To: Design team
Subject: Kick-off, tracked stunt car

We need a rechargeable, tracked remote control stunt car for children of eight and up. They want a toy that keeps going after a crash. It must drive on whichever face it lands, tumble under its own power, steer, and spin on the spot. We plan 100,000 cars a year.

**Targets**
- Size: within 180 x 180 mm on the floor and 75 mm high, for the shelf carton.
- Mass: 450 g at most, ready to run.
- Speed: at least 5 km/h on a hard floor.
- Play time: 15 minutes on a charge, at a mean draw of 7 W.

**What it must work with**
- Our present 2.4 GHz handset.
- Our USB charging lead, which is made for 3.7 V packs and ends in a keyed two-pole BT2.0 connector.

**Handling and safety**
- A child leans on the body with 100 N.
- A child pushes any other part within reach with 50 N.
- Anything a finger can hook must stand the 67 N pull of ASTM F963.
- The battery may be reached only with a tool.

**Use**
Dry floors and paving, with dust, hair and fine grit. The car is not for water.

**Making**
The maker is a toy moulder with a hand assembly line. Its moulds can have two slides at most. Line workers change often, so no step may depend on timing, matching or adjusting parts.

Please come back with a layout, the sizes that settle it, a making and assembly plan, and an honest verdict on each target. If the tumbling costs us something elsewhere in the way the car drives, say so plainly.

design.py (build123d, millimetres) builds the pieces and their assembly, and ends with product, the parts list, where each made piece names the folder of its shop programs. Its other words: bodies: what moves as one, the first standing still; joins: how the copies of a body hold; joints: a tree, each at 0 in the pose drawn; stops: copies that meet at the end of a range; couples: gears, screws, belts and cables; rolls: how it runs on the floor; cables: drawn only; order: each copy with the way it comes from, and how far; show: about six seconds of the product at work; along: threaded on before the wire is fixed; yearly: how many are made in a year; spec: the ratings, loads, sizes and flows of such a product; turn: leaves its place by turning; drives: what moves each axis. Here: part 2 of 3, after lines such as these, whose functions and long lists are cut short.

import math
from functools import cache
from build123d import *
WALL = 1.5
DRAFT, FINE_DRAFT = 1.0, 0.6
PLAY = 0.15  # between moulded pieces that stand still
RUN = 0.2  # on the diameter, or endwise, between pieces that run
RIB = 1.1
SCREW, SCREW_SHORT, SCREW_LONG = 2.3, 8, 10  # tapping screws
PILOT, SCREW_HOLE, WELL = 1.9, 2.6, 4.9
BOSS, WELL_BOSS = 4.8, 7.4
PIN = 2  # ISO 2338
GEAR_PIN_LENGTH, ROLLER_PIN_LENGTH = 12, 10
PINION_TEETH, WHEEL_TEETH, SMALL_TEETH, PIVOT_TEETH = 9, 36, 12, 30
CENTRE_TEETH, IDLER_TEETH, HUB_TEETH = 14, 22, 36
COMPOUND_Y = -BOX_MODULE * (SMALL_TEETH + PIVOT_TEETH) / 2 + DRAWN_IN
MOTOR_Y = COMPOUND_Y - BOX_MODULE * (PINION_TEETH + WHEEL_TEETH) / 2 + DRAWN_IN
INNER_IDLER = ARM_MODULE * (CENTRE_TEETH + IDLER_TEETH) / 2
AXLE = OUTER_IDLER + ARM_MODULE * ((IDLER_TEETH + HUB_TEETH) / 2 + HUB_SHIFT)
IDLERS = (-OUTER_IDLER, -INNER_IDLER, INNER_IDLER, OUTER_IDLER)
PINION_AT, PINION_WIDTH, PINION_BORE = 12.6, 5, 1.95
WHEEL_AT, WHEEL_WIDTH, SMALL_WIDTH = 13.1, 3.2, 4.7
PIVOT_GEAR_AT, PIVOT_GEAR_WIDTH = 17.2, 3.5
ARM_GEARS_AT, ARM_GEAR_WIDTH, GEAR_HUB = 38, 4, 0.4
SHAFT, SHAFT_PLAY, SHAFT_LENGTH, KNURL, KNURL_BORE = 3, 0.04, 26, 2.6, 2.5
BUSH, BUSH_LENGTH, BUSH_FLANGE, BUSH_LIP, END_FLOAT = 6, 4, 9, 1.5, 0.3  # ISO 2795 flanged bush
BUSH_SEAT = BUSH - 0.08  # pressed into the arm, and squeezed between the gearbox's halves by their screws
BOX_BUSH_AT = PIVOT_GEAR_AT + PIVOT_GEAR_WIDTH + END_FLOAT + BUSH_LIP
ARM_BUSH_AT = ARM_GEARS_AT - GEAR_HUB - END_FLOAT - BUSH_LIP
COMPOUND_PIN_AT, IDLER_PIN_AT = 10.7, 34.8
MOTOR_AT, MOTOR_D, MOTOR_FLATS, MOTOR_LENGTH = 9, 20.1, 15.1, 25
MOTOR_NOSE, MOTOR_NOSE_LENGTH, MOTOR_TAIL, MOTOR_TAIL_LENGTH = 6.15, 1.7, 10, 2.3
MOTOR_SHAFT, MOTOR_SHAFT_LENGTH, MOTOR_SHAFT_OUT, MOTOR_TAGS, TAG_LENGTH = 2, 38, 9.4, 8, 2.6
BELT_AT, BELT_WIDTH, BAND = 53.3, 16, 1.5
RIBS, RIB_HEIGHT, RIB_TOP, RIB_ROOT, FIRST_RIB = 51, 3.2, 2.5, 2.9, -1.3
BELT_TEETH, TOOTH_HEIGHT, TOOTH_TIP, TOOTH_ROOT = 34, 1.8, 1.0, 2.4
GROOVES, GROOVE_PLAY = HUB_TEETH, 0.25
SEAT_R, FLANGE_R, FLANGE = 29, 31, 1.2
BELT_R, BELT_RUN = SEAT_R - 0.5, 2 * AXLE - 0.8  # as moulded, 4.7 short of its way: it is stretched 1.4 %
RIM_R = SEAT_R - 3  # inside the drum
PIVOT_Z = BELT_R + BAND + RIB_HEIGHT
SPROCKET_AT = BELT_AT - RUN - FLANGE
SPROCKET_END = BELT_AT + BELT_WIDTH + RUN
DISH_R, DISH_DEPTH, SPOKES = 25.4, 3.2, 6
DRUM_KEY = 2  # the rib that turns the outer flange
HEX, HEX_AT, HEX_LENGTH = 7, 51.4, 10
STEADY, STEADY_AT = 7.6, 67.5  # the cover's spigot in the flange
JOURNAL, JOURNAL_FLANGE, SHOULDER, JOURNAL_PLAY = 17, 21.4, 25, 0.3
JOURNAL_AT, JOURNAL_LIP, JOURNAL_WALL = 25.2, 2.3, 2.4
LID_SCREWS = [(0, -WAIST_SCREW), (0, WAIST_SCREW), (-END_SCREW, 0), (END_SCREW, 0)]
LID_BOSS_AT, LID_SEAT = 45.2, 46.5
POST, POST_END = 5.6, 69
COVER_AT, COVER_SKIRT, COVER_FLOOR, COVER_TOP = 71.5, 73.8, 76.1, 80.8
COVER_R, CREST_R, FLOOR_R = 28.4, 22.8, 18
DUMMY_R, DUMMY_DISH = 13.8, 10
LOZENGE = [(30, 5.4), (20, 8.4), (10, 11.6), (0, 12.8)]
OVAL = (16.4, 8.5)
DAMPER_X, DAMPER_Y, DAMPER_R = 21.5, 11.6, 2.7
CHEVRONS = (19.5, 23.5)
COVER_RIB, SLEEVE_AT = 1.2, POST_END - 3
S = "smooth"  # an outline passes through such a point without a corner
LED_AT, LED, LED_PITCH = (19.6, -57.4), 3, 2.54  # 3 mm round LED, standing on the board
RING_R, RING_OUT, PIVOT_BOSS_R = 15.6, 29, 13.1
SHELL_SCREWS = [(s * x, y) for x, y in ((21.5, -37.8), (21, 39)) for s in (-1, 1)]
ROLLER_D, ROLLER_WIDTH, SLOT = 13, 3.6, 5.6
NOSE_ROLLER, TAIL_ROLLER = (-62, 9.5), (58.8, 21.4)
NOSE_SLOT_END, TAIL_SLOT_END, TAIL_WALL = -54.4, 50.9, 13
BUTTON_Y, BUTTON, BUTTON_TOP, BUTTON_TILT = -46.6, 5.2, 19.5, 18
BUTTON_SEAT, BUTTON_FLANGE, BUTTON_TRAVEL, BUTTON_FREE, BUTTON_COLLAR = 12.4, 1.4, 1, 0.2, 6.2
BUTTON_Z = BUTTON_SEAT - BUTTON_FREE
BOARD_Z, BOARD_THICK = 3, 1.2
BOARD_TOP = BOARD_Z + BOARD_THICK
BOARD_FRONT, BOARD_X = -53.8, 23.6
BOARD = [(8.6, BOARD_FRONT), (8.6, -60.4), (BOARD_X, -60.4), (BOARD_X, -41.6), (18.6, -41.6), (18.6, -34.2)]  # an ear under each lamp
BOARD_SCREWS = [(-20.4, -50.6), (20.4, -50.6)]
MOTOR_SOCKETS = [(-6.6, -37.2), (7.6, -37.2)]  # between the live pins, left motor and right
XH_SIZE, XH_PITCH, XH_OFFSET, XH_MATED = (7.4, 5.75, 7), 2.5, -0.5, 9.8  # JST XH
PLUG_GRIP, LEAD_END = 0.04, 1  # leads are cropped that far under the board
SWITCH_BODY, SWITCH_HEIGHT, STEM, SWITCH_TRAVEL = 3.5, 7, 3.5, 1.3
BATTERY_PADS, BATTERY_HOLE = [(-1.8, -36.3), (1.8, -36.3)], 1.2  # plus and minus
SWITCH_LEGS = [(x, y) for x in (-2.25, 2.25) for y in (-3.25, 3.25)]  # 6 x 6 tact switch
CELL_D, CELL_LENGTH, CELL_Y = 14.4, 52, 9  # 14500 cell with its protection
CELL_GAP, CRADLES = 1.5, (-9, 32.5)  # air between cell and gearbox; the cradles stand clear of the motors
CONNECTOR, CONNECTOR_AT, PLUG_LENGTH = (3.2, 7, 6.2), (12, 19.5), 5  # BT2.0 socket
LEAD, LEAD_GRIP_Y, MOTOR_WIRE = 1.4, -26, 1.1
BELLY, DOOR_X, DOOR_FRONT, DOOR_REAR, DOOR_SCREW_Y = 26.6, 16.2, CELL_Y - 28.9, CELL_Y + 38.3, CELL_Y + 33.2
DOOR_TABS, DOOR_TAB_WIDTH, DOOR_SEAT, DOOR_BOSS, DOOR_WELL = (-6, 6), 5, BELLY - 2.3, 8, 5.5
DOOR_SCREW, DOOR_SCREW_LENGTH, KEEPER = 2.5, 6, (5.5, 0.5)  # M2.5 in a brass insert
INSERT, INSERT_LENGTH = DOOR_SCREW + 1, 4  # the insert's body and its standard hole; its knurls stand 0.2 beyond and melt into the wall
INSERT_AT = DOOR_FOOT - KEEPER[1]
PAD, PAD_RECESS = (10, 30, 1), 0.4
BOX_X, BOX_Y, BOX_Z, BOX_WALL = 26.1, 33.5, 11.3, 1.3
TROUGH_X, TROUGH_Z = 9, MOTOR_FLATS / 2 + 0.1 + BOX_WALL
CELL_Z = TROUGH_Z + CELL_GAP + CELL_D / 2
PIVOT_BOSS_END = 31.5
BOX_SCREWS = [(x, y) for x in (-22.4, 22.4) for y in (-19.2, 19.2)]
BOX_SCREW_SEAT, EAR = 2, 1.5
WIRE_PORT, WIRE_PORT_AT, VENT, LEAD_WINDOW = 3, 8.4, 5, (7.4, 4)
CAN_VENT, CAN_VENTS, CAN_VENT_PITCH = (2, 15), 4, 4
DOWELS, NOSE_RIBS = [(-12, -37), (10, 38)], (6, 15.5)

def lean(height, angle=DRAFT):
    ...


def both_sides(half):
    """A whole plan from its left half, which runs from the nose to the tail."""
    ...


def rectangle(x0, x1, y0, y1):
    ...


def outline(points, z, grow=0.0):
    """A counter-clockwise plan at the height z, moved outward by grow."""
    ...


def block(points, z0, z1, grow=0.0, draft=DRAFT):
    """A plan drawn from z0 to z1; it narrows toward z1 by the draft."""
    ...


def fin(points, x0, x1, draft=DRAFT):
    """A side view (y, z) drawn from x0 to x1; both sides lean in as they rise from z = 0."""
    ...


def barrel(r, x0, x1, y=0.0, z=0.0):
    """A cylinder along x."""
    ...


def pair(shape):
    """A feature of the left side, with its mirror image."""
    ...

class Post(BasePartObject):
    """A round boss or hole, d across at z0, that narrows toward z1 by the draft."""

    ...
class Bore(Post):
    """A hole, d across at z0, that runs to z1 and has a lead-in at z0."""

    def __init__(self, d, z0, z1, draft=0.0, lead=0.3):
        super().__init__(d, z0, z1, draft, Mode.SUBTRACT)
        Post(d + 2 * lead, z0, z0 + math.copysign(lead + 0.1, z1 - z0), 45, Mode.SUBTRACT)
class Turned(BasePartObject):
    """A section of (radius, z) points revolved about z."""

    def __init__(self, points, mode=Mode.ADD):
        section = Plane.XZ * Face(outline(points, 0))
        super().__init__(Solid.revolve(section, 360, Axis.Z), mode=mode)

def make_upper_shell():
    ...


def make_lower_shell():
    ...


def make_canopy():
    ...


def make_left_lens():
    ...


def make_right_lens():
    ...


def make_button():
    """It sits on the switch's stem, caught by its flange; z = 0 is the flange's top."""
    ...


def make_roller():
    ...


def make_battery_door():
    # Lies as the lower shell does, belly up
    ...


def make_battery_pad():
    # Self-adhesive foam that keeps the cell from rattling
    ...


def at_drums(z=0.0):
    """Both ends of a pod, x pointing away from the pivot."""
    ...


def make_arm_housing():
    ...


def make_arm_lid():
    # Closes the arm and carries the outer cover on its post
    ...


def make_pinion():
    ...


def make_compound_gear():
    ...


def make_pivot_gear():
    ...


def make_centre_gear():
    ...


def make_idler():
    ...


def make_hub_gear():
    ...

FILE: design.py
def shaft_section(d):
    """d across between the two ends, which are thinner so that their knurls pass the bushes."""
    inner, outer, r = PIVOT_GEAR_WIDTH, ARM_GEARS_AT - GEAR_HUB - PIVOT_GEAR_AT, KNURL / 2
    return [(0, 0), (r - 0.2, 0), (r, 0.2), (r, inner - 0.2), (d / 2, inner), (d / 2, outer), (r, outer + 0.2), (r, SHAFT_LENGTH - 0.2), (r - 0.2, SHAFT_LENGTH), (0, SHAFT_LENGTH)]


def make_pivot_shaft():
    """The gears are pressed over the knurled ends, up to the shoulders."""
    with BuildPart() as shaft:
        Turned(shaft_section(SHAFT - SHAFT_PLAY))
    return shaft.part


# ================================================================ track
def belt_tooth(r, grow=0.0):
    """The section of a drive tooth whose root lies at x = r."""
    tip, root = TOOTH_TIP / 2 + grow, TOOTH_ROOT / 2 + grow
    return [(r - TOOTH_HEIGHT - grow, -tip), (r, -root), (r + 0.5, -root), (r + 0.5, root), (r, root), (r - TOOTH_HEIGHT - grow, tip)]


def round_the_track(r, run, straight, bend):
    """The place at run along a loop that starts at its rear tip; straight and bend are what these count for. x points outward."""
    laps, run = divmod(run + bend / 2, straight + bend)
    turn = Rot(0, 0, 180 * laps)
    if run <= bend:
        return turn * Pos(BELT_RUN / 2, 0) * Rot(0, 0, 180 * run / bend - 90) * Pos(r, 0)
    return turn * Pos(BELT_RUN * (0.5 - (run - bend) / straight), r) * Rot(0, 0, 90)


def make_belt():
    """As moulded, shorter than its way round the sprockets, so that it is always taut; z = 0 is its inner edge."""
    back, wrapped = BELT_R + BAND, GROOVES / 4
    straight, bend = BELT_RUN, math.pi * back
    pitch = 2 * (straight + bend) / RIBS
    with BuildPart() as belt:
        with BuildSketch():
            SlotCenterToCenter(straight, 2 * back)
            SlotCenterToCenter(straight, 2 * BELT_R, mode=Mode.SUBTRACT)
            with Locations([round_the_track(back, (bend + straight) / 2 - FIRST_RIB + k * pitch, straight, bend) for k in range(RIBS)]):
                Polygon((-0.4, -RIB_ROOT / 2), (RIB_HEIGHT, -RIB_TOP / 2), (RIB_HEIGHT, RIB_TOP / 2), (-0.4, RIB_ROOT / 2), align=None)
            with Locations([round_the_track(BELT_R, k, BELT_TEETH / 2 - wrapped, wrapped) for k in range(BELT_TEETH)]):
                Polygon(*belt_tooth(0), align=None)
        extrude(amount=BELT_WIDTH)
    return belt.part


def make_sprocket():
    """The drum with its inner flange."""
    web = SPROCKET_AT + DISH_DEPTH
    mouth, floor, face = HEX_AT + RUN, HEX_AT + HEX_LENGTH, SPROCKET_AT + FLANGE
    with BuildPart() as sprocket:
        Turned([(DISH_R, SPROCKET_AT), (FLANGE_R - 0.3, SPROCKET_AT), (FLANGE_R, SPROCKET_AT + 0.3), (FLANGE_R, face), (SEAT_R + 0.04, face),
                (SEAT_R - 0.12, SPROCKET_END - 0.4), (SEAT_R - 0.4, SPROCKET_END), (RIM_R, SPROCKET_END),
                (RIM_R - 0.15, web + 1.3), (0, web + 1.3), (0, web), (DISH_R - 0.2, web)])
        # Grooves for the belt's teeth, the flange's key, and lightening holes
        with PolarLocations(0, GROOVES):
            add(block(belt_tooth(SEAT_R, GROOVE_PLAY), face, SPROCKET_END + 1, 0, -FINE_DRAFT), mode=Mode.SUBTRACT)
        add(block(rectangle(RIM_R - 1.4, RIM_R + 0.5, -DRUM_KEY / 2, DRUM_KEY / 2), web + 1, SPROCKET_END, 0.1, FINE_DRAFT))
        with PolarLocations(14.4, SPOKES, 30):
            Post(11.8, web, web + 1.3, -DRAFT, Mode.SUBTRACT)
        with PolarLocations(0, SPOKES):
            add(block(rectangle(5, DISH_R + 0.3, -0.6, 0.6), web + 0.1, SPROCKET_AT + 0.6))
        with PolarLocations(0, SPOKES // 2, 90):
            add(block(rectangle(22.2, 23.8, -2.6, 2.6), web + 0.1, SPROCKET_AT + 0.3, draft=3))
        # Hub with gussets and a hexagon socket, whose floor the screw clamps on the hub gear's end
        Post(HEX + 4.6, web + 0.1, mouth, 1)
        Post(HEX + 4.6, web + 1, floor + WALL, 1)
        with PolarLocations(0, SPOKES, -90), Locations((0, 0, web + 1)):
            add(fin([(5, 0), (23.5, 0), (23.4, 0.8), (8, 6.2), (5, 6.2)], -0.6, 0.6, FINE_DRAFT))
        with BuildSketch(Plane.XY.offset(mouth)):
            RegularPolygon((HEX + RUN) / 2, 6, major_radius=False)
        extrude(amount=floor - mouth, taper=FINE_DRAFT, mode=Mode.SUBTRACT)
        Post(HEX + 1, mouth, mouth + 0.5, 45, Mode.SUBTRACT)
        Post(SCREW_HOLE, floor - 1, floor + 2, 0, Mode.SUBTRACT)
    return sprocket.part


def make_sprocket_flange():
    """The outer flange; one screw draws it and the drum onto the hub gear."""
    foot, pilot = HEX_AT + HEX_LENGTH + WALL, RIM_R - 2 * RUN
    top = SPROCKET_END + FLANGE
    with BuildPart() as flange:
        Turned([(0, SPROCKET_END), (FLANGE_R, SPROCKET_END), (FLANGE_R, top - 0.3), (FLANGE_R - 0.3, top), (0, top)])
        # Lightening holes, pilot with a keyway, and the screw's well, which runs on the cover's spigot
        with PolarLocations(16.6, SPOKES, 30):
            Post(14.2, SPROCKET_END, top, -DRAFT, Mode.SUBTRACT)
        Turned([(pilot - 1.2, SPROCKET_END), (pilot - 1.1, SPROCKET_END - 2.5), (pilot - 0.4, SPROCKET_END - 2.5), (pilot, SPROCKET_END - 2), (pilot + 0.05, SPROCKET_END)])
        add(block(rectangle(pilot - 2, pilot + 1, -DRUM_KEY / 2, DRUM_KEY / 2), SPROCKET_END, SPROCKET_END - 3, 0.1, -5), mode=Mode.SUBTRACT)
        Post(STEADY + 3.2, SPROCKET_END, foot, 1)
        Bore(STEADY + RUN + 0.1, top, foot + WALL, FINE_DRAFT)
        Post(SCREW_HOLE, foot, top, 0, Mode.SUBTRACT)
    return flange.part


def slot_body(levels):
    """A solid through slots round both axles, each given by its z and radius."""
    ends = lambda r, z: [Edge.make_three_point_arc((s * AXLE, -s * r, z), (s * (AXLE + r), 0, z), (s * AXLE, s * r, z)) for s in (1, -1)]
    wires = [Wire([a, Edge.make_line(a @ 1, b @ 0), b, Edge.make_line(b @ 1, a @ 0)]) for a, b in (ends(r, z) for z, r in levels)]
    return Solid.make_loft(wires, ruled=True)


def lozenge(inset):
    """The swelling between the dummy wheels."""
    half = [*[(-x, y) for x, y in LOZENGE[:-1]], *LOZENGE[::-1]]
    smooth = lambda side: [side[0], *[(*p, S) for p in side[1:-1]], side[-1]]
    plan = smooth([(x, -y) for x, y in half]) + smooth(half[::-1])
    plan = [(math.copysign(abs(p[0]) + 1.5 + inset * 2, p[0]), *p[1:]) if len(p) == 2 else p for p in plan]
    levels = [(COVER_FLOOR - 1, 0), (COVER_FLOOR + 1.6, -0.5), (COVER_TOP - 1.1, -1.4), (COVER_TOP - 0.1, -3)]
    return Solid.make_loft([outline(plan, z - inset, grow - 0.7 * inset) for z, grow in levels])


def oval_dish(grow):
    """The dish in the lozenge, with a low dome in it."""
    rim = lambda a, b, z: Wire([Edge.make_ellipse(a, b, Plane.XY.offset(z))])
    (a, b), floor = OVAL, COVER_TOP - 2.2 - grow
    dish = Solid.make_loft([rim(a - 1.9 + grow * 0.7, b - 1.9 + grow * 0.7, floor), rim(a + 0.8 + grow * 1.4, b + 0.8 + grow * 1.4, COVER_TOP + 1)], ruled=True)
    dome = Solid.make_loft([rim(a - 1.9, b - 1.9, floor - 0.2), rim(a - 6, b - 3.4, floor + 1.2), rim(3.8, 3.2, floor + 1.9)])
    return dish - dome


def cover_room(wall):
    # The hollow behind the cover, which follows its relief
    back, top = COVER_FLOOR - wall, COVER_TOP - wall
    with BuildPart() as room:
        add(slot_body([(COVER_AT - 1, COVER_R - wall + 0.05), (COVER_SKIRT - 0.3 * wall, COVER_R - wall - 0.1), (top - 0.7, CREST_R)]))
        add(slot_body([(back, FLOOR_R + 0.4 * wall), (top - 0.5, CREST_R - 0.5)]), mode=Mode.SUBTRACT)
        add(lozenge(wall) - oval_dish(wall))
        with Locations(at_drums()):
            Turned([(0, back - 1), (DUMMY_R - wall + 0.1, back - 1), (DUMMY_R - wall - 0.5, top - 1.1),
                    (DUMMY_DISH + wall / 3, top - 0.7), (DUMMY_DISH - 2 + wall * 0.7, top - 2), (4.6, top - 0.5, S), (0, top + 0.1)])
        for y in (-DAMPER_Y, DAMPER_Y):
            under_damper = rectangle(DAMPER_X + 1.4 + wall / 2, DAMPER_X + 10 - wall / 2, y - DAMPER_R + wall, y + DAMPER_R - wall)
            add(pair(block(under_damper, back - 0.5, back + 1.8, draft=8)))
    return room.part


def cover_ribs():
    # A cross that ties the sleeve to the rim and to both spigots
    half, spigot = COVER_RIB / 2, STEADY / 2 - 0.6
    plans = [rectangle(-half, half, -COVER_R, COVER_R)]
    plans += [rectangle(*sorted((s * x0, s * x1)), -half, half) for x0, x1 in ((POST / 2, AXLE - spigot), (AXLE + spigot, AXLE + COVER_R)) for s in (-1, 1)]
    return [block(plan, COVER_TOP, COVER_AT + 0.3, draft=FINE_DRAFT) for plan in plans]


def make_outer_cover():
    top = COVER_TOP
    with BuildPart() as cover:
        add(slot_body([(COVER_AT, COVER_R), (COVER_SKIRT, COVER_R - 0.1), (top, CREST_R)]))
        add(slot_body([(COVER_FLOOR, FLOOR_R), (top + 0.5, CREST_R - 0.4)]), mode=Mode.SUBTRACT)
        # Relief: two dummy wheels, a lozenge and four dampers
        add(lozenge(0))
        with Locations(at_drums()):
            Turned([(0, COVER_FLOOR - 1), (DUMMY_R + 0.1, COVER_FLOOR - 1), (DUMMY_R - 0.6, top - 2, S), (DUMMY_R - 2, top - 0.3, S),
                    (DUMMY_DISH, top), (DUMMY_DISH - 1.4, top - 2), (4.8, top - 0.5, S), (0, top + 0.1)])
        add(oval_dish(0), mode=Mode.SUBTRACT)
        coils = [(0, 0), (1.6, 0.2), (DAMPER_R, 1.4), (DAMPER_R, 4.2)]
        for k in range(3):
            coils += [(DAMPER_R - 0.6, 4.7 + 2.2 * k), (DAMPER_R, 5.3 + 2.2 * k), (DAMPER_R, 6.3 + 2.2 * k)]
        damper = Solid.revolve(Face(outline([(x, r) for r, x in [*coils, (1.7, 11.4), (1.7, 15), (0, 15)]], 0)), 180, Axis.X)
        add([piece for s in (-1, 1) for piece in pair(Pos(DAMPER_X, s * DAMPER_Y, COVER_FLOOR - 0.2) * damper)])
        for x, size in zip(CHEVRONS, (2.2, 1.6)):
            add(pair(block([(x - 0.5, -size), (x + 0.6, -size), (x + 1.6, 0), (x + 0.6, size), (x - 0.5, size), (x + 0.4, 0)], top - 0.5, top + 1, draft=-3)), mode=Mode.SUBTRACT)
        seam = [(FLOOR_R + 0.1, COVER_FLOOR + 0.6), (FLOOR_R + 0.8, COVER_FLOOR + 0.4), (CREST_R - 0.9, top - 0.6), (CREST_R - 1.5, top)]
        with Locations([Location((x, 0), (0, 0, turn)) for x in (-AXLE, AXLE) for turn in (0, 180)]):
            add(fin(seam, -0.5, 0.5, 0), mode=Mode.SUBTRACT)
        with GridLocations(0, 2 * OVAL[1] - 1.6, 1, 2):
            add(block(rectangle(-0.3, 0.3, -1.2, 1.2), top - 1.2, top + 1, draft=-3), mode=Mode.SUBTRACT)
        add(cover_room(WALL).cut(*cover_ribs()), mode=Mode.SUBTRACT)
        # Spigots that steady the sprockets, and the sleeve that sits on the lid's post
        with Locations(at_drums()):
            r = STEADY / 2
            Turned([(r - 1.2, top - 1), (r - 1.1, STEADY_AT), (r - 0.4, STEADY_AT), (r, STEADY_AT + 0.4), (r + 0.12, top - 1)])
        Post(POST + 3.2, top - 1.6, SLEEVE_AT)
        gusset = [(-COVER_R + 4, 0.5), (-POST / 2 - 1, SLEEVE_AT + 0.3 - COVER_AT), (POST / 2 + 1, SLEEVE_AT + 0.3 - COVER_AT), (COVER_R - 4, 0.5)]
        add(Pos(0, 0, COVER_AT) * fin(gusset, -0.5, 0.5, -FINE_DRAFT))
        Bore(POST + PLAY + 0.1, SLEEVE_AT, POST_END, FINE_DRAFT)
        Post(WELL, POST_END + WALL, top, -FINE_DRAFT, Mode.SUBTRACT)
        Post(SCREW_HOLE, POST_END - 1, top, 0, Mode.SUBTRACT)
    return cover.part


# ================================================================ gearbox
def both_drives(*shapes):
    """Features of the left drive, and of the right one, which is the same turned half round."""
    return [turned for shape in shapes for turned in (shape, shape.rotate(Axis.Z, 180))]


def trough(grow):
    """The channel along the gearbox's back, in which the cell or the wires lie."""
    return block(rectangle(-TROUGH_X, TROUGH_X, -40, 40), TROUGH_Z - grow, BOX_Z + 1, grow, -DRAFT)


def roller_posts(y, z):
    """Two posts that back a roller's pin in its notch, and take its load."""
    out, top = math.copysign(1, y), z - PIN / 2 - 0.02
    view = [(y + out * (0.85 + lean(top)), 0), (y + out * 0.85, top), (y - out * 0.85, top), (y - out * 5.8, 0)]
    return pair(fin(view, SLOT / 2 + 0.2, ROLLER_PIN_LENGTH / 2 + lean(z, FINE_DRAFT) - 0.05, FINE_DRAFT))


@cache
def gearbox_half():
    """What both halves share; it stands on the seam, back upward."""
    seat = JOURNAL_AT + JOURNAL_LIP + JOURNAL_PLAY / 2
    boss = barrel(PIVOT_BOSS_R, 0, PIVOT_BOSS_END + 1) & block(rectangle(BOX_BUSH_AT, PIVOT_BOSS_END, -20, 20), 0, 20, draft=FINE_DRAFT)
    with BuildPart() as half:
        with BuildSketch():
            RectangleRounded(2 * BOX_X, 2 * BOX_Y, 3)
        extrude(amount=BOX_Z, taper=DRAFT)
        add(trough(0), mode=Mode.SUBTRACT)
        add(both_drives(boss))
        # Spine to the nose and the tail, with gusseted arms to the shells' screws
        nose, tail = NOSE_ROLLER[0] - 1, TAIL_ROLLER[0] + 1
        front, rear = SHELL_SCREWS[1], SHELL_SCREWS[3]
        plan = [(4.9, nose), (4.9, BOARD_FRONT), (BOARD_X, BOARD_FRONT), (25, front[1] - 3), (25, 30), (24.4, rear[1] + 3.4), (12, rear[1] + 3.4), (4.9, 50), (4.9, tail)]
        add(block(both_sides(plan), 0, EAR, draft=2))
        add(roller_posts(*NOSE_ROLLER) + roller_posts(*TAIL_ROLLER))
        add(pair(fin([(BOX_Y - 1, 0), (rear[1] + 3, 0), (rear[1] + 2.9, EAR + 0.6), (BOX_Y - 1, 8.5)], 15, 16.3, FINE_DRAFT)))
        add(pair(fin([(BOX_Y - 1, 0), (tail - 3, 0), (tail - 3, 5), (BOX_Y - 1, 5)], 3.3, 3.3 + RIB, FINE_DRAFT)))
        add(fin([(nose + 0.4, 0), (nose + 0.4, 2.4), (nose + 1.8, 2.4), (nose + 1.9, 0)], -3.4, 3.4, 0))
        add(fin([(tail - 1.7, 0), (tail - 1.4, TAIL_WALL), (tail - 0.3, TAIL_WALL), (tail - 0.1, 0)], -3.6, 3.6, 0))
        with Locations(SHELL_SCREWS):
            Post(SCREW_HOLE, 0, EAR, 0, Mode.SUBTRACT)
        with BuildPart(mode=Mode.SUBTRACT):
            with BuildSketch():
                RectangleRounded(2 * (BOX_X - BOX_WALL), 2 * (BOX_Y - BOX_WALL), 1.7)
            extrude(amount=BOX_Z - BOX_WALL, taper=DRAFT)
            add(trough(BOX_WALL), mode=Mode.SUBTRACT)
            # Walls that carry the motor's two ends and the compound gear's pin
            front_wall = block(rectangle(MOTOR_AT + 0.1, MOTOR_AT + 1.5, -BOX_Y, COMPOUND_Y + 2.5), 0, BOX_Z, draft=-FINE_DRAFT)
            back = MOTOR_AT - MOTOR_LENGTH - 0.15
            rear_wall = block(rectangle(back - 1.4, back, MOTOR_Y - 6.4, MOTOR_Y + 6.4), 0, BOX_Z, draft=-FINE_DRAFT)
            inner_block = block(rectangle(MOTOR_AT + 0.5, WHEEL_AT - 0.45, COMPOUND_Y - 2.3, COMPOUND_Y + 2.3), 0, BOX_Z, draft=-FINE_DRAFT)
            outer_block = block(rectangle(WHEEL_AT + WHEEL_WIDTH + SMALL_WIDTH + RUN, BOX_BUSH_AT + 0.5, COMPOUND_Y - 2.3, COMPOUND_Y + 2.3), 0, BOX_Z, draft=-FINE_DRAFT)
            add(both_drives(front_wall, rear_wall, inner_block, outer_block), mode=Mode.SUBTRACT)
            # Wall for the shaft's inner bush, from screw to screw, and a bulkhead that braces it against the pod's leverage
            bush_wall = block(rectangle(BOX_BUSH_AT, BOX_X - 0.5, -BOX_SCREWS[-1][1], BOX_SCREWS[-1][1]), 0, BOX_Z - 0.5, draft=-FINE_DRAFT)
            bulkhead = block(rectangle(-MOTOR_AT - 1, BOX_BUSH_AT + 0.5, 9.2, 10.7), 0, BOX_Z - 0.5, draft=-FINE_DRAFT)
            add(both_drives(bush_wall, bulkhead), mode=Mode.SUBTRACT)
            # Seats of the motors, pins and bushes
            add(both_drives(barrel(BUSH_SEAT / 2, BOX_BUSH_AT - 1, JOURNAL_AT)))
            add(both_drives(barrel(MOTOR_NOSE / 2 + 0.03, MOTOR_AT - 1, MOTOR_AT + 2, MOTOR_Y), barrel(MOTOR_TAIL / 2 + 0.03, back - 2, back + 1, MOTOR_Y)))
            add(both_drives(barrel(PIN / 2 + 0.01, COMPOUND_PIN_AT - 0.1, COMPOUND_PIN_AT + GEAR_PIN_LENGTH + 0.1, COMPOUND_Y)))
            # Seat of the arm's journal, with room for its flange
            flange_room = barrel(JOURNAL_FLANGE / 2 + 0.3, BOX_BUSH_AT, seat + 1) & block(rectangle(JOURNAL_AT - 0.3, seat, -20, 20), 0, 20, draft=FINE_DRAFT)
            add(both_drives(flange_room, barrel((JOURNAL + RUN) / 2, seat - 1, PIVOT_BOSS_END + 1)))
    return half.part


def wire_ports():
    """Above each of the motors' tags."""
    x = MOTOR_AT - MOTOR_LENGTH - TAG_LENGTH + 0.6
    return [(s * x, s * (MOTOR_Y + side * WIRE_PORT_AT)) for s in (1, -1) for side in (1, -1)]


def make_upper_gearbox():
    with BuildPart() as half:
        add(gearbox_half())
        with Locations(BOX_SCREWS):
            Post(WELL_BOSS - 0.2, 0, BOX_Z - 0.5, -FINE_DRAFT)
            Post(WELL, BOX_SCREW_SEAT, BOX_Z + 1, -FINE_DRAFT, Mode.SUBTRACT)
            Post(SCREW_HOLE, 0, BOX_Z, 0, Mode.SUBTRACT)
        # Two of these bosses are relieved for the ends of the motors' shafts
        end = MOTOR_AT + MOTOR_SHAFT_OUT - MOTOR_SHAFT_LENGTH
        add(both_drives(barrel(MOTOR_SHAFT / 2 + 0.6, end - 0.7, end + 1.2, MOTOR_Y)), mode=Mode.SUBTRACT)
        # A gusset beside each of the upper shell's bosses takes a push on the body into the box
        for (x, y), past in zip(SHELL_SCREWS[1::2], (9, 2.8)):
            out, foot = math.copysign(1, y), x + BOSS / 2 + RUN
            view = [(out * (BOX_Y - 1.2), 0), (y + out * past, 0), (y + out * (past - 0.1), EAR + 0.4), (out * (BOX_Y - 1.2), BOX_Z - 1.5)]
            add(pair(fin(view, foot, foot + RIB, FINE_DRAFT)))
        with Locations(DOWELS[0]):  # a hole and a slot for the lower half's dowels
            Bore(2.55, 0, EAR)
        with BuildSketch():
            with Locations(DOWELS[1]):
                SlotCenterToCenter(0.6, 2.55, rotation=(Vector(DOWELS[1]) - Vector(DOWELS[0])).get_angle(Vector(1, 0)))
        extrude(amount=EAR, mode=Mode.SUBTRACT)
        # Over each motor a vent, through which its plug is passed; the wires slide into the two notches
        x, reach = MOTOR_AT - MOTOR_LENGTH + 0.4, WIRE_PORT_AT + WIRE_PORT / 2
        notch = wire_ports()[0][0] - WIRE_PORT / 2
        side = [(x + VENT, reach), (notch, reach), (notch, reach - WIRE_PORT), (x, reach - WIRE_PORT)]
        vent = [*side, *[(u, -v) for u, v in side[::-1]]]
        add(both_drives(Pos(0, MOTOR_Y) * block(vent, BOX_Z - BOX_WALL - 0.1, BOX_Z + 1, draft=-DRAFT)), mode=Mode.SUBTRACT)
        # Slots over both cans: their heat leaves on this side, away from the cell
        with Locations((0, MOTOR_Y), (0, -MOTOR_Y)), GridLocations(CAN_VENT_PITCH, 0, CAN_VENTS, 1):
            add(block(rectangle(-CAN_VENT[0] / 2, CAN_VENT[0] / 2, -CAN_VENT[1] / 2, CAN_VENT[1] / 2), TROUGH_Z - BOX_WALL - 0.1, BOX_Z, draft=-DRAFT), mode=Mode.SUBTRACT)
        # Comb for the rear motor's wires
        with Locations((MOTOR_SOCKETS[1][0], 0)):
            add(block(rectangle(-3.2, 3.2, -0.7, 0.7), TROUGH_Z - 0.2, BOX_Z + 4.6, draft=FINE_DRAFT))
            with GridLocations(XH_PITCH, 0, 2, 1):
                add(block(rectangle(-MOTOR_WIRE / 2, MOTOR_WIRE / 2, -2, 2), BOX_Z + 1.8, BOX_Z + 5, draft=0), mode=Mode.SUBTRACT)
        with Locations(BOARD_SCREWS):
            Post(BOSS, EAR - 0.2, BOARD_Z, 1)
            Post(SCREW_HOLE, 0, BOARD_Z, 0, Mode.SUBTRACT)
        # Props under the switch and the sockets
        with Locations((0, BUTTON_Y)):
            Post(3.2, EAR - 0.2, BOARD_Z, 1)
        with Locations([(x, y - 2.6) for x, y in MOTOR_SOCKETS]):
            Post(2, EAR - 0.2, BOARD_Z, 1)
        # Window that the battery's socket and lead pass
        with Locations((0, BATTERY_PADS[0][1])):
            Box(*LEAD_WINDOW, 8, mode=Mode.SUBTRACT)
    return half.part


def make_lower_gearbox():
    with BuildPart() as half:
        add(gearbox_half())
        with Locations(BOX_SCREWS):
            Post(BOSS + 0.4, 0, BOX_Z - 0.5, -FINE_DRAFT)
            Bore(PILOT, 0, BOX_Z - 2, FINE_DRAFT)
        with Locations(BOARD_SCREWS):
            Post(BOSS, EAR - 0.2, 7, 1)
            Bore(PILOT, 0, 7, FINE_DRAFT)
        with Locations(DOWELS):
            Turned([(0, 0.2), (0, -EAR), (0.9, -EAR), (1.2, -EAR + 0.3), (1.2, 0.2)])
        with Locations((0, BATTERY_PADS[0][1])):
            Box(*LEAD_WINDOW, 8, mode=Mode.SUBTRACT)
        # Ribs that carry the board's end of the spine
        for x in NOSE_RIBS:
            view = [(BOARD_FRONT + 0.6, EAR - 0.2), (0.8 - BOX_Y, EAR - 0.2), (0.8 - BOX_Y, TROUGH_Z - 0.4), (BOARD_FRONT + 0.7, 4)]
            add(pair(fin(view, x - 0.7, x + 0.7, FINE_DRAFT)))
        add(block(rectangle(-23.4, 23.4, BUTTON_Y + 1.5 - 0.6, BUTTON_Y + 1.5 + 0.6), EAR - 0.2, 5.4, draft=FINE_DRAFT))
        # Cradles that hold the 14500 cell off the motors' wall, and a buttress at each of its ends
        cell = Solid.make_cylinder(CELL_D / 2 + 0.05, 80, Plane((0, -40, CELL_Z), x_dir=(0, 0, 1), z_dir=(0, 1, 0)))
        for y in CRADLES:
            add(block(rectangle(-TROUGH_X - 0.5, TROUGH_X + 0.5, y - 0.7, y + 0.7), TROUGH_Z - 0.2, CELL_Z) - cell)
        for s, foot in ((-1, TROUGH_Z - 0.2), (1, EAR - 0.2)):
            y = CELL_Y + s * (CELL_LENGTH / 2 + 0.4)
            heel = [(y, foot)] if s < 0 else [(y, TROUGH_Z - 0.4), (BOX_Y - 0.8, TROUGH_Z - 0.4), (BOX_Y - 0.8, foot)]
            add(fin([*heel, (y + s * 8.5, foot), (y + s * 4.4, CELL_Z + 1), (y + s * 0.2, CELL_Z + 1)], -5.8, -3.8, FINE_DRAFT))
        # Pocket in which the battery's socket lies loose, so that it lifts out on its lead
        x, y = CONNECTOR_AT
        pocket = rectangle(x - CONNECTOR[0] / 2, x + CONNECTOR[0] / 2, y - CONNECTOR[1] / 2, y + CONNECTOR[1] / 2)
        add(block(pocket, BOX_Z - 0.2, BOX_Z + 2.6, PLAY + 1.2))
        add(block(pocket, BOX_Z, BOX_Z + 3, PLAY, 0), mode=Mode.SUBTRACT)
        with Locations((x, y, BOX_Z + 0.9 + 2)):
            Box(CONNECTOR[0] + 2 * PLAY, CONNECTOR[1] + 4, 4, mode=Mode.SUBTRACT)
        # Fork that pinches that lead and keeps a pull off its solder joints
        with Locations((x, LEAD_GRIP_Y)):
            add(block(rectangle(-2.2, 2.2, -1.2, 1.2), BOX_Z - 0.2, BOX_Z + 6.4, draft=FINE_DRAFT))
            add(block(rectangle(0.12 - LEAD / 2, LEAD / 2 - 0.12, -2, 2), BOX_Z + 1.5, BOX_Z + 7, draft=-FINE_DRAFT), mode=Mode.SUBTRACT)
        mirror(about=Plane.XY, mode=Mode.REPLACE)
    return half.part


# ================================================================ board and bought parts
UP = (Align.CENTER, Align.CENTER, Align.MIN)
DOWN = (Align.CENTER, Align.CENTER, Align.MAX)


def lead_holes():
    """(x, y, diameter) of each plated hole for a lead."""
    holes = [(x + s * XH_PITCH / 2, y, 1) for x, y in MOTOR_SOCKETS for s in (-1, 1)]
    holes.append((MOTOR_SOCKETS[0][0] - 1.5 * XH_PITCH, MOTOR_SOCKETS[0][1], 1))  # the left socket's spare pin
    holes += [(hand * LED_AT[0], LED_AT[1] + s * LED_PITCH / 2, 0.9) for hand in (-1, 1) for s in (-1, 1)]
    return holes + [(x, BUTTON_Y + y, 1.1) for x, y in SWITCH_LEGS] + [(x, y, BATTERY_HOLE) for x, y in BATTERY_PADS]


def make_receiver_board():
    with BuildPart() as board:
        with BuildSketch() as plan:
            Polygon(*both_sides(BOARD), align=None)
            fillet(plan.vertices(), 1)
            with Locations(BOARD_SCREWS):
                Circle(SCREW_HOLE / 2, mode=Mode.SUBTRACT)
            for x, y, d in lead_holes():
                with Locations((x, y)):
                    Circle(d / 2, mode=Mode.SUBTRACT)
        extrude(amount=BOARD_THICK)
    return board.part


def make_motor():
    """The can; z = 0 is its front face."""
    with BuildPart() as motor:
        with BuildSketch():
            Circle(MOTOR_D / 2)
            Rectangle(MOTOR_D, MOTOR_FLATS, mode=Mode.INTERSECT)
        extrude(amount=-MOTOR_LENGTH)
        Cylinder(MOTOR_NOSE / 2, MOTOR_NOSE_LENGTH, align=UP)
        with Locations((0, 0, -MOTOR_LENGTH)):
            Cylinder(MOTOR_TAIL / 2, MOTOR_TAIL_LENGTH, align=DOWN)
            with GridLocations(2 * MOTOR_TAGS, 0, 2, 1):
                Box(0.4, 2, TAG_LENGTH, align=DOWN)
        Post(MOTOR_SHAFT + 0.04, MOTOR_NOSE_LENGTH, -MOTOR_LENGTH - MOTOR_TAIL_LENGTH, 0, Mode.SUBTRACT)
    return motor.part


def make_motor_rotor():
    with BuildPart() as rotor:
        Post(MOTOR_SHAFT, MOTOR_SHAFT_OUT - MOTOR_SHAFT_LENGTH, MOTOR_SHAFT_OUT, 0)
        chamfer(rotor.edges().sort_by(Axis.Z)[-1], 0.2)
    return rotor.part

def tapping_screw(length):
    r = SCREW / 2
    with BuildPart() as screw:
        Turned([(0, -length), (0.25, -length), (r, 1.84 - length), (r, 0), (2.2, 0), (2.2, 1.1), (1.9, 1.6, S), (1.45, 1.9), (0, 1.9)])
        with Locations((0, 0, 1.9)), PolarLocations(0, 2, 0, 180):
            Box(2.4, 0.55, 2.2, mode=Mode.SUBTRACT)
    return screw.part


def make_screw():
    return tapping_screw(SCREW_SHORT)


def make_long_screw():
    return tapping_screw(SCREW_LONG)


def make_door_screw():
    r = DOOR_SCREW / 2
    with BuildPart() as screw:
        Turned([(0, -DOOR_SCREW_LENGTH), (r - 0.3, -DOOR_SCREW_LENGTH), (r, 0.3 - DOOR_SCREW_LENGTH), (r, 0), (2.5, 0), (2.5, 0.94), (2.1, 1.7, S), (1.45, 2.1), (0, 2.1)])
        with Locations((0, 0, 2.1)), PolarLocations(0, 2, 0, 180):
            Box(2.6, 0.6, 2.4, mode=Mode.SUBTRACT)
    return screw.part


def make_door_insert():
    with BuildPart() as insert:
        Cylinder(INSERT / 2, INSERT_LENGTH, align=DOWN)
        Hole(DOOR_SCREW / 2)
    return insert.part


def make_retaining_washer():
    """It grips the door screw's thread, so that the screw stays in the door."""
    with BuildPart() as washer:
        Cylinder(KEEPER[0] / 2, KEEPER[1], align=UP)
        Hole(DOOR_SCREW / 2)
    return washer.part


def make_bush():
    """z = 0 is the back of its flange."""
    r, bore, end = BUSH / 2, SHAFT / 2, BUSH_LIP - BUSH_LENGTH
    with BuildPart() as bush:
        Turned([(bore + 0.3, end), (r - 0.3, end), (r, end + 0.3), (r, 0), (BUSH_FLANGE / 2, 0), (BUSH_FLANGE / 2, BUSH_LIP),
                (bore + 0.3, BUSH_LIP), (bore, BUSH_LIP - 0.3), (bore, end + 0.3)])
    return bush.part


def dowel(length):
    with BuildPart() as pin:
        Cylinder(PIN / 2, length, align=UP)
        chamfer(pin.edges().filter_by(GeomType.CIRCLE), 0.2)
    return pin.part


def make_gear_pin():
    return dowel(GEAR_PIN_LENGTH)


def make_roller_pin():
    return dowel(ROLLER_PIN_LENGTH)


def make_led():
    with BuildPart() as led:
        Turned([(0, 0), (1.9, 0), (1.9, 1), (LED / 2, 1), (LED / 2, 3.66), (1.06, 4.72, S), (0, 5.16)])
        with GridLocations(LED_PITCH, 0, 2, 1):
            Box(0.5, 0.5, 4, align=DOWN)
    return led.part


def make_switch():
    """A 6 x 6 tact switch; its rubber dome springs the plunger back, and gives further after the contact has made."""
    with BuildPart() as switch:
        Box(6, 6, SWITCH_BODY, align=UP)
        with Locations([(x, y, 1.6) for x, y in SWITCH_LEGS]):
            Box(0.7, 0.6, 1.6 + BOARD_THICK + LEAD_END, align=DOWN)
        Post(STEM + 0.06, SWITCH_BODY, 2.2 - SWITCH_TRAVEL, 0, Mode.SUBTRACT)
    return switch.part


def make_switch_plunger():
    with BuildPart() as plunger:
        Post(STEM, 2.2, SWITCH_HEIGHT, 0)
    return plunger.part


def xh_width(poles):
    return XH_SIZE[0] + XH_PITCH * (poles - 2)


def plug_body(mode, poles):
    """The motor plug's body with its key rib, or the slightly tighter room for it."""
    width, depth, height = xh_width(poles) - PLUG_GRIP * (mode == Mode.SUBTRACT), XH_SIZE[1], XH_SIZE[2] - 1.2
    with Locations((0, XH_OFFSET, 1.2)):
        Box(width - 1.6, depth - 1.6, height, align=UP, mode=mode)
        with Locations((0, depth / 2 - 0.8)):
            Box(1, 0.9, height, align=UP, mode=mode)


def xh_socket(poles):
    with BuildPart() as socket:
        with Locations((0, XH_OFFSET)):
            Box(xh_width(poles), XH_SIZE[1], XH_SIZE[2], align=UP)
        plug_body(Mode.SUBTRACT, poles)
        with GridLocations(XH_PITCH, 0, poles, 1):
            Box(0.64, 0.64, BOARD_THICK + LEAD_END, align=DOWN)
    return socket.part


def xh_plug(poles):
    with BuildPart() as body:
        plug_body(Mode.ADD, poles)
        with Locations((0, XH_OFFSET, XH_SIZE[2])):
            Box(xh_width(poles), XH_SIZE[1] - 1.2, XH_MATED - XH_SIZE[2], align=UP)
    return body.part


def make_left_motor_socket():
    return xh_socket(3)


def make_right_motor_socket():
    return xh_socket(2)


def make_left_motor_plug():
    """Its pole 1 is empty, and makes it too wide for the right motor's socket."""
    return xh_plug(3)


def make_right_motor_plug():
    return xh_plug(2)


def battery_nose(mode):
    """The keyed nose of the battery's plug, or the slightly tighter room for it."""
    with Locations((0, CONNECTOR[1] / 2 - 2, 0.3)):
        Box(CONNECTOR[0] - 1.2 - PLUG_GRIP * (mode == Mode.SUBTRACT), 4, CONNECTOR[2] - 1.8, mode=mode)


def make_battery_socket():
    with BuildPart() as socket:
        Box(*CONNECTOR)
        battery_nose(Mode.SUBTRACT)
    return socket.part


def make_battery_plug():
    with BuildPart() as body:
        with Locations((0, (CONNECTOR[1] + PLUG_LENGTH) / 2, 0.5)):
            Box(CONNECTOR[0] - 0.4, PLUG_LENGTH, CONNECTOR[2] - 1.2)
        battery_nose(Mode.ADD)
    return body.part


def make_battery():
    with BuildPart() as cell:
        Cylinder(CELL_D / 2, CELL_LENGTH)
        fillet(cell.edges().filter_by(GeomType.CIRCLE), 0.8)
    return cell.part


# ================================================================ assembly
CAR = Pos(0, 0, PIVOT_Z)
BELLY_UP = CAR * Rot(0, 180, 0)
ALONG_X = Plane.YZ.location
PODS = [CAR * ALONG_X, CAR * Rot(0, 0, 180) * ALONG_X]  # left, right
HUBS = [pod * drum for pod in PODS for drum in at_drums()]
ROLLERS = {f"{face} {end} roller": (y, s * z) for end, (y, z) in (("nose", NOSE_ROLLER), ("tail", TAIL_ROLLER)) for face, s in (("upper", 1), ("lower", -1))}
FLANGE_SEAT = HEX_AT + HEX_LENGTH + 2 * WALL
CONNECTOR_Z = -BOX_Z - CONNECTOR[2] / 2

if __name__ == "__main__":
    housing, lid, cover, belt = make_arm_housing(), make_arm_lid(), make_outer_cover(), make_belt()
    sprocket, flange, hub_gear, idler = make_sprocket(), make_sprocket_flange(), make_hub_gear(), make_idler()
    pinion, compound, pivot_gear, centre_gear, shaft = make_pinion(), make_compound_gear(), make_pivot_gear(), make_centre_gear(), make_pivot_shaft()
    motor, rotor, roller, led, bush = make_motor(), make_motor_rotor(), make_roller(), make_led(), make_bush()
    screw, long_screw, gear_pin, roller_pin = make_screw(), make_long_screw(), make_gear_pin(), make_roller_pin()
    assembly = Compound(children=[
        CAR * make_lower_gearbox(),  # Lower gearbox-1
        CAR * make_upper_gearbox(),  # Upper gearbox-1
        CAR * make_upper_shell(),  # Upper shell-1
        BELLY_UP * make_lower_shell(),  # Lower shell-1
        CAR * make_canopy(),  # Canopy-1
        CAR * make_left_lens(),  # Left lens-1
        CAR * make_right_lens(),  # Right lens-1
        CAR * Pos(0, BUTTON_Y, BUTTON_Z) * make_button(),  # Button-1
        *[CAR * Pos(0, y, z) * ALONG_X * roller for y, z in ROLLERS.values()],  # Roller
        *[CAR * Pos(-ROLLER_PIN_LENGTH / 2, y, z) * ALONG_X * roller_pin for y, z in ROLLERS.values()],  # Roller pin
        BELLY_UP * make_battery_door(),  # Battery door-1
        BELLY_UP * Pos(0, CELL_Y, BELLY - WALL + PAD_RECESS - PAD[2]) * make_battery_pad(),  # Battery pad-1
        CAR * Pos(0, CELL_Y, -CELL_Z) * Rot(90, 0, 0) * make_battery(),  # Battery-1
        CAR * Pos(*CONNECTOR_AT, CONNECTOR_Z) * Rot(0, 180, 0) * make_battery_socket(),  # Battery socket-1
        CAR * Pos(*CONNECTOR_AT, CONNECTOR_Z) * Rot(0, 180, 0) * make_battery_plug(),  # Battery plug-1
        CAR * Pos(0, 0, BOARD_Z) * make_receiver_board(),  # Receiver board-1
        CAR * Pos(0, BUTTON_Y, BOARD_TOP) * make_switch(),  # Switch-1
        CAR * Pos(0, BUTTON_Y, BOARD_TOP) * make_switch_plunger(),  # Switch plunger-1
        CAR * Pos(-XH_PITCH / 2, 0) * Pos(*MOTOR_SOCKETS[0], BOARD_TOP) * make_left_motor_socket(),  # Left motor socket-1
        CAR * Pos(*MOTOR_SOCKETS[1], BOARD_TOP) * make_right_motor_socket(),  # Right motor socket-1
        CAR * Pos(-XH_PITCH / 2, 0) * Pos(*MOTOR_SOCKETS[0], BOARD_TOP) * make_left_motor_plug(),  # Left motor plug-1
        CAR * Pos(*MOTOR_SOCKETS[1], BOARD_TOP) * make_right_motor_plug(),  # Right motor plug-1
        *[CAR * Pos(s * LED_AT[0], LED_AT[1], BOARD_TOP) * Rot(0, 0, 90) * led for s in (1, -1)],  # LED
        *[pod * Pos(MOTOR_Y, 0, MOTOR_AT) * motor for pod in PODS],  # Motor
        *[pod * Pos(MOTOR_Y, 0, MOTOR_AT) * rotor for pod in PODS],  # Motor rotor
        *[pod * Pos(MOTOR_Y, 0, PINION_AT) * Rot(0, 0, 180) * pinion for pod in PODS],  # Pinion
        *[pod * Pos(COMPOUND_Y, 0, WHEEL_AT) * compound for pod in PODS],  # Compound gear
        *[pod * Pos(COMPOUND_Y, 0, COMPOUND_PIN_AT) * gear_pin for pod in PODS],  # Gear pin
        *[pod * Pos(0, 0, PIVOT_GEAR_AT) * pivot_gear for pod in PODS],  # Pivot gear
        *[pod * Pos(0, 0, PIVOT_GEAR_AT) * shaft for pod in PODS],  # Pivot shaft
        *[pod * Pos(0, 0, ARM_GEARS_AT) * centre_gear for pod in PODS],  # Centre gear
        *[pod * Pos(0, 0, BOX_BUSH_AT) * Rot(180, 0, 0) * bush for pod in PODS],  # Bush
        *[pod * Pos(0, 0, ARM_BUSH_AT) * bush for pod in PODS],  # Bush
        *[pod * housing for pod in PODS],  # Arm housing
        *[pod * Pos(x, 0, IDLER_PIN_AT) * gear_pin for pod in PODS for x in IDLERS],  # Gear pin
        *[pod * Pos(x, 0, ARM_GEARS_AT) * Rot(0, 0, 180 / IDLER_TEETH * (abs(x) == INNER_IDLER)) * idler for pod in PODS for x in IDLERS],  # Idler
        *[hub * Pos(0, 0, ARM_GEARS_AT) * hub_gear for hub in HUBS],  # Hub gear
        *[pod * lid for pod in PODS],  # Arm lid
        *[hub * sprocket for hub in HUBS],  # Sprocket
        *[pod * Pos(0, 0, BELT_AT) * belt for pod in PODS],  # Belt
        *[hub * flange for hub in HUBS],  # Sprocket flange
        *[pod * cover for pod in PODS],  # Outer cover
        *[pod * Pos(x, y, LID_SEAT) * screw for pod in PODS for x, y in LID_SCREWS],  # Lid screw
        *[hub * Pos(0, 0, FLANGE_SEAT) * long_screw for hub in HUBS],  # Hub screw
        *[pod * Pos(0, 0, POST_END + WALL) * screw for pod in PODS],  # Cover screw
        *[CAR * Pos(x, y, BOX_SCREW_SEAT) * screw for x, y in BOX_SCREWS],  # Gearbox screw
        *[CAR * Pos(x, y, BOARD_TOP) * long_screw for x, y in BOARD_SCREWS],  # Board screw
        *[BELLY_UP * Pos(x, y, EAR + WALL) * long_screw for x, y in SHELL_SCREWS],  # Shell screw
        BELLY_UP * Pos(0, DOOR_SCREW_Y, INSERT_AT) * make_door_insert(),  # Door insert-1
        BELLY_UP * Pos(0, DOOR_SCREW_Y, INSERT_AT) * make_retaining_washer(),  # Retaining washer-1
        BELLY_UP * Pos(0, DOOR_SCREW_Y, DOOR_SEAT) * make_door_screw(),  # Door screw-1
    ])


# ================================================================ product
def copies(name, first, count=1):
    return [f"{name}-{first + k}" for k in range(count)]


def made(name, material, finish, **more):
    return {name: {"folder": name.lower().replace(" ", "_"), "material": material, "finish": finish, **more}}


def spot(x, y, z):
    """A point of the body, over the floor."""
    return [x, y, z + PIVOT_Z]


ORANGE, DARK, NATURAL = "#f26a26 plastic", "#3e424e plastic", "#efeade plastic"
ACROSS, AHEAD, ASTERN, ABOVE, BELOW = [1, 0, 0], [0, -1, 0], [0, 1, 0], [0, 0, 1], [0, 0, -1]
MOTOR = "130-size brushed DC motor 3.7 V, 16000 rpm free, 4 mN m and 2.2 A at stall, knurled shaft, with 100 nF"
SWITCH = f"long-travel tact switch 6 x 6 x {SWITCH_HEIGHT}, rubber dome, 3.5 N, makes at 0.7 of {SWITCH_TRAVEL} mm, 12 V 50 mA"
RATIO = WHEEL_TEETH / PINION_TEETH * PIVOT_TEETH / SMALL_TEETH * HUB_TEETH / CENTRE_TEETH
STALL, FREE_SPEED = 0.004 * RATIO * 0.65, 16000 * 6 / RATIO  # N m on a full cell, and degrees a second, at a sprocket

bodies, joints, couples, joins, drives = {"body": []}, [], [], [], []
arm_steps, gear_steps, track_steps = [], [], []


def hinge(name, on, members, y, z=0.0, x=0.0, **more):
    bodies[name] = members
    joints.append({"name": name, "type": "hinge", "on": on, "moves": name, "at": spot(x, y, z), "axis": ACROSS, **more})


def mesh(follows, drive, teeth, driving_teeth, between):
    couples.append({"follows": follows, "drive": drive, "ratio": -driving_teeth / teeth, "between": between})


for n, (side, s) in enumerate((("left", 1), ("right", -1)), 1):
    out, swivel, track = [s, 0, 0], f"{side} swivel", f"{side} track"
    pins, idlers, lid_screws = copies("Gear pin", 4 * n - 1, 4), copies("Idler", 4 * n - 3, 4), copies("Lid screw", 4 * n - 3, 4)
    hubs, drums, flanges, hub_screws = (copies(name, 2 * n - 1, 2) for name in ("Hub gear", "Sprocket", "Sprocket flange", "Hub screw"))
    # The pod swings freely and without end, moved by the drive's reaction and the floor. It turns right round in a flip or in the hand.
    hinge(swivel, "body", [f"Arm housing-{n}", f"Arm lid-{n}", f"Outer cover-{n}", f"Cover screw-{n}", f"Belt-{n}", f"Bush-{n + 2}", *pins, *lid_screws], 0, x=s * 29, holds_by="load", lifted=True)
    hinge(f"{side} shaft", swivel, [f"Pivot shaft-{n}", f"Pivot gear-{n}", f"Centre gear-{n}"], 0, x=s * 30)
    hinge(f"{side} compound", "body", [f"Compound gear-{n}"], s * COMPOUND_Y, x=s * 17)
    hinge(f"{side} rotor", "body", [f"Motor rotor-{n}", f"Pinion-{n}"], s * MOTOR_Y)
    names = [f"{side} idler {k}" for k in (1, 2, 3, 4)]
    for name, idler_copy, x in zip(names, idlers, IDLERS):
        hinge(name, swivel, [idler_copy], s * x, x=s * 40)
    for name, k, y in ((track, 0, s * AXLE), (f"{side} second sprocket", 1, -s * AXLE)):
        hinge(name, swivel, [hubs[k], drums[k], flanges[k], hub_screws[k]], y, x=s * 46)
    mesh(names[3], track, IDLER_TEETH, HUB_TEETH, [idlers[3], hubs[0]])
    mesh(names[2], names[3], IDLER_TEETH, IDLER_TEETH, [idlers[2], idlers[3]])
    mesh(f"{side} shaft", names[2], CENTRE_TEETH, IDLER_TEETH, [f"Centre gear-{n}", idlers[2]])
    mesh(names[1], f"{side} shaft", IDLER_TEETH, CENTRE_TEETH, [idlers[1], f"Centre gear-{n}"])
    mesh(names[0], names[1], IDLER_TEETH, IDLER_TEETH, [idlers[0], idlers[1]])
    mesh(f"{side} second sprocket", names[0], HUB_TEETH, IDLER_TEETH, [hubs[1], idlers[0]])
    mesh(f"{side} compound", f"{side} shaft", SMALL_TEETH, PIVOT_TEETH, [f"Compound gear-{n}", f"Pivot gear-{n}"])
    mesh(f"{side} rotor", f"{side} compound", PINION_TEETH, WHEEL_TEETH, [f"Pinion-{n}", f"Compound gear-{n}"])
    couples.append({"follows": f"{side} second sprocket", "drive": track, "between": drums[::-1], "belt": f"Belt-{n}"})
    drives.append({"joint": track, "by": [f"Motor-{n}", f"Motor rotor-{n}"], "rated": round(STALL / 3, 3), "peak": round(STALL, 3), "speed": round(FREE_SPEED), "with": swivel})
    joins += [[f"Pinion-{n}", f"Motor rotor-{n}", "press"], [f"Pivot gear-{n}", f"Pivot shaft-{n}", "press"], [f"Centre gear-{n}", f"Pivot shaft-{n}", "press"]]
    joins += [[f"Bush-{n + 2}", f"Arm housing-{n}", "press"], [f"{side.title()} lens-1", "Upper shell-1", "stake"]]
    joins += [[f"LED-{n}", "Receiver board-1", "solder"], [f"{side.title()} motor socket-1", "Receiver board-1", "solder"]]
    joins += [[f"{side.title()} motor plug-1", f"{side.title()} motor socket-1", "press"]]
    step = lambda names, travel=20, way=out: {"put": names, "from": way, "travel": travel}
    arm_steps += [
        {"group": f"{side} pivot", "steps": [{"put": [f"Pivot shaft-{n}"]}, step([f"Centre gear-{n}"], 8)]},
        {"group": f"{side} arm", "steps": [
            {"put": [f"Arm housing-{n}"]}, step([*pins, f"Bush-{n + 2}"]), step([f"@{side} pivot"], 35),
            step([f"Bush-{n}"], 12, [-s, 0, 0]), step([f"Pivot gear-{n}"], 10, [-s, 0, 0]),
            step(idlers[1:3]), step(idlers[::3]), step(hubs), step([f"Arm lid-{n}"], 25), step(lid_screws, 12)]},
        {"group": f"{side} motor", "steps": [{"put": [f"Motor-{n}", f"Motor rotor-{n}"]}, step([f"Pinion-{n}"], 8)]},
        {"group": f"{side} countershaft", "steps": [{"put": [f"Gear pin-{n}"]}, step([f"Compound gear-{n}"], 12)]},
    ]
    # Each lies in its own seats. The arm's flange and shoulder embrace the half seat and keep it level.
    gear_steps += [step([f"@{side} {group}"], 40, ABOVE) for group in ("motor", "arm")]
    track_steps += [step(drums, 25), step([f"Belt-{n}"], 25), step(flanges, 12), step(hub_screws), step([f"Outer cover-{n}"], 12), step([f"Cover screw-{n}"])]

for n, (name, (y, z)) in enumerate(ROLLERS.items(), 1):
    hinge(name, "body", [f"Roller-{n}"], y, z)
    arm_steps.append({"group": name, "steps": [{"put": [f"Roller pin-{n}"]}, {"put": [f"Roller-{n}"], "from": ACROSS, "travel": 10}]})
    joins.append([f"Roller pin-{n}", "Upper shell-1" if z > 0 else "Lower shell-1", "press"])
bodies["button"] = ["Button-1", "Switch plunger-1"]
joints.append({"name": "button", "type": "slide", "on": "body", "moves": "button", "at": spot(0, BUTTON_Y, BUTTON_Z), "axis": ABOVE,
               "range": [-BUTTON_TRAVEL, 0], "holds_by": ["Switch-1", "Switch plunger-1"]})
joins += [["Canopy-1", "Upper shell-1", "snap"], ["Switch-1", "Receiver board-1", "solder"], ["Battery pad-1", "Battery door-1", "glue"], ["Button-1", "Switch plunger-1", "rests"]]
joins += [["Door insert-1", "Lower shell-1", "press"]]
joins += [["Battery plug-1", "Battery socket-1", "press"]]


def wire(d, colour, *points):
    """Each point is a place in the body and the way in which the wire runs there."""
    return {"d": d, "finish": f"{colour} plastic", "through": [["body", spot(*place), list(way)] for place, way in points]}


def motor_wire(n, k):
    """From a motor's tag up through its port, and forward over the gearbox to its plug; k is 0 for the red lead, on the plus tag."""
    (x, y), (px, py), hand = wire_ports()[2 * n + k], MOTOR_SOCKETS[n], (1, -1)[n]
    tag, pole = hand * (MOTOR_Y + (1, -1)[k] * MOTOR_TAGS), px + hand * XH_PITCH * (0.5 - k)
    top, bend = BOARD_TOP + XH_MATED, 3 * MOTOR_WIRE
    high = BOX_Z + 2.4 if y - py > 3 * bend else top + 2.4
    rise = [((x, tag, 0.8), ABOVE), ((x, y, high - bend), ABOVE), ((x + hand * bend, y, high), (hand, 0, 0))]
    run = [((pole - hand * bend, y, high), (hand, 0, 0)), ((pole, y - bend, high), AHEAD)]
    if n and k:  # the right motor's black lead crosses over its red one, and comes down into the comb
        run += [((pole, wire_ports()[2][1], high + MOTOR_WIRE + RUN), AHEAD), ((pole, 0, high), AHEAD)]
    if y - py > 3 * bend:
        run.append(((pole, py + bend, top + bend), AHEAD))
    return wire(MOTOR_WIRE, ("red", "black")[k], *rise, *run, ((pole, py, top), BELOW))


def battery_wires(k):
    """The board's lead to the socket in the bay, and the cell's own lead to its plug."""
    (x, y), (cx, cy), z, colour = BATTERY_PADS[k], CONNECTOR_AT, CONNECTOR_Z - 1.4 + 2.2 * k, ("red", "black")[k]
    end, bend = CELL_Y + CELL_LENGTH / 2, 4.5
    lead = [((x, y, BOARD_Z), BELOW), ((x, y, z + bend), BELOW), ((x + bend, y, z), ACROSS), ((cx, y + 7, z), ASTERN), ((cx, cy - CONNECTOR[1] / 2, z), ASTERN)]
    tail = [((cx, cy + CONNECTOR[1] / 2 + PLUG_LENGTH, z), ASTERN), ((cx, end + 1, z), ASTERN), ((cx - bend, end + 1 + bend, z), (-1, 0, 0)), ((cx - 2 * bend, end, z), AHEAD)]
    return [wire(LEAD, colour, *lead), wire(LEAD, colour, *tail)]


def driven(distance):
    """Both belts carry the car that far forward."""
    turn = math.degrees(distance / (SEAT_R + BAND / 2))
    return {"roll": distance, "left track": turn, "right track": turn}


product = {
    "name": "Tracked double-sided remote control stunt car",
    "yearly": 100000,
    "pieces": {
        **made("Upper shell", "ABS", ORANGE), **made("Lower shell", "ABS", ORANGE), **made("Battery door", "ABS", ORANGE),
        **made("Canopy", "ABS", "#c4c6c8 paint"), **made("Button", "ABS", DARK), **made("Roller", "acetal (POM)", DARK),
        **made("Left lens", "PC", "clear", set=True), **made("Right lens", "PC", "clear", set=True),
        **made("Upper gearbox", "ABS", DARK), **made("Lower gearbox", "ABS", DARK), **made("Battery pad", "foam", "black foam"),
        **made("Pinion", "acetal (POM)", NATURAL), **made("Compound gear", "PA6", NATURAL), **made("Pivot gear", "acetal (POM)", NATURAL),
        **made("Centre gear", "acetal (POM)", NATURAL), **made("Idler", "PA6", NATURAL), **made("Hub gear", "acetal (POM)", "black plastic"),
        **made("Pivot shaft", "cold-heading steel C10C", "nickel steel"),
        **made("Arm housing", "ABS", DARK), **made("Arm lid", "ABS", DARK), **made("Outer cover", "ABS", DARK),
        **made("Sprocket", "ABS", DARK), **made("Sprocket flange", "acetal (POM)", DARK), **made("Belt", "TPE", "#f26a26 rubber"),
        **made("Receiver board", "FR4", "green plastic"),
        "Motor": {"bought": MOTOR, "finish": "zinc steel", "grams": 15},
        "Motor rotor": {"bought": MOTOR, "finish": "steel", "material": "steel", "grams": 0.9},
        "Battery": {"bought": "lithium-ion cell 14500, 3.7 V 500 mAh 15 C, with protection circuit, thermistor and lead", "finish": "blue plastic", "grams": 18},
        "Battery plug": {"bought": "BT2.0 plug, 2 poles, 9 A", "finish": "white plastic", "grams": 0.3},
        "Battery socket": {"bought": "BT2.0 socket, 2 poles, 9 A", "finish": "white plastic", "grams": 0.3},
        "Switch": {"bought": SWITCH, "finish": "black plastic", "grams": 0.25},
        "Switch plunger": {"bought": SWITCH, "finish": "black plastic", "grams": 0.05},
        "Left motor socket": {"bought": "JST B3B-XH-A header, 3 poles, 3 A", "finish": "white plastic", "grams": 0.33},
        "Right motor socket": {"bought": "JST B2B-XH-A header, 2 poles, 3 A", "finish": "white plastic", "grams": 0.25},
        "Left motor plug": {"bought": "JST XHP-3 plug, 3 poles, 3 A", "finish": "white plastic", "grams": 0.27},
        "Right motor plug": {"bought": "JST XHP-2 plug, 2 poles, 3 A", "finish": "white plastic", "grams": 0.2},
        "Bush": {"bought": "ISO 2795 oil-filled flanged bush 3 x 6 x 4, flange 9 x 1.5", "finish": "bronze", "material": "sintered bronze", "grams": 0.9},
        "Door screw": {"bought": f"ISO7045 M{DOOR_SCREW}x{DOOR_SCREW_LENGTH}"},
        "Door insert": {"bought": f"INSERT M{DOOR_SCREW}x{INSERT_LENGTH}"},
        "Retaining washer": {"bought": "nylon screw-retaining washer for M2.5, 5.5 x 0.5", "finish": "white plastic", "material": "PA6", "grams": 0.01},
        "LED": {"bought": "LED 3", "finish": "clear"},
        "Gear pin": {"bought": f"ISO2338 {PIN}x{GEAR_PIN_LENGTH}"},
        "Roller pin": {"bought": f"ISO2338 {PIN}x{ROLLER_PIN_LENGTH}"},
        **{f"{name} screw": {"bought": f"TAPPING {SCREW}x{SCREW_SHORT}"} for name in ("Lid", "Cover", "Gearbox")},
        **{f"{name} screw": {"bought": f"TAPPING {SCREW}x{SCREW_LONG}"} for name in ("Hub", "Board", "Shell")},
    },
    "bodies": bodies,
    "joins": joins,
    "joints": joints,
    "stops": [{"joint": "button", "at": -BUTTON_TRAVEL, "between": ["Button-1", "Switch-1"]}],  # the switch has its own upper stop
    "couples": couples,
    "drives": drives,
    "rolls": {"along": AHEAD, "wheels": []},
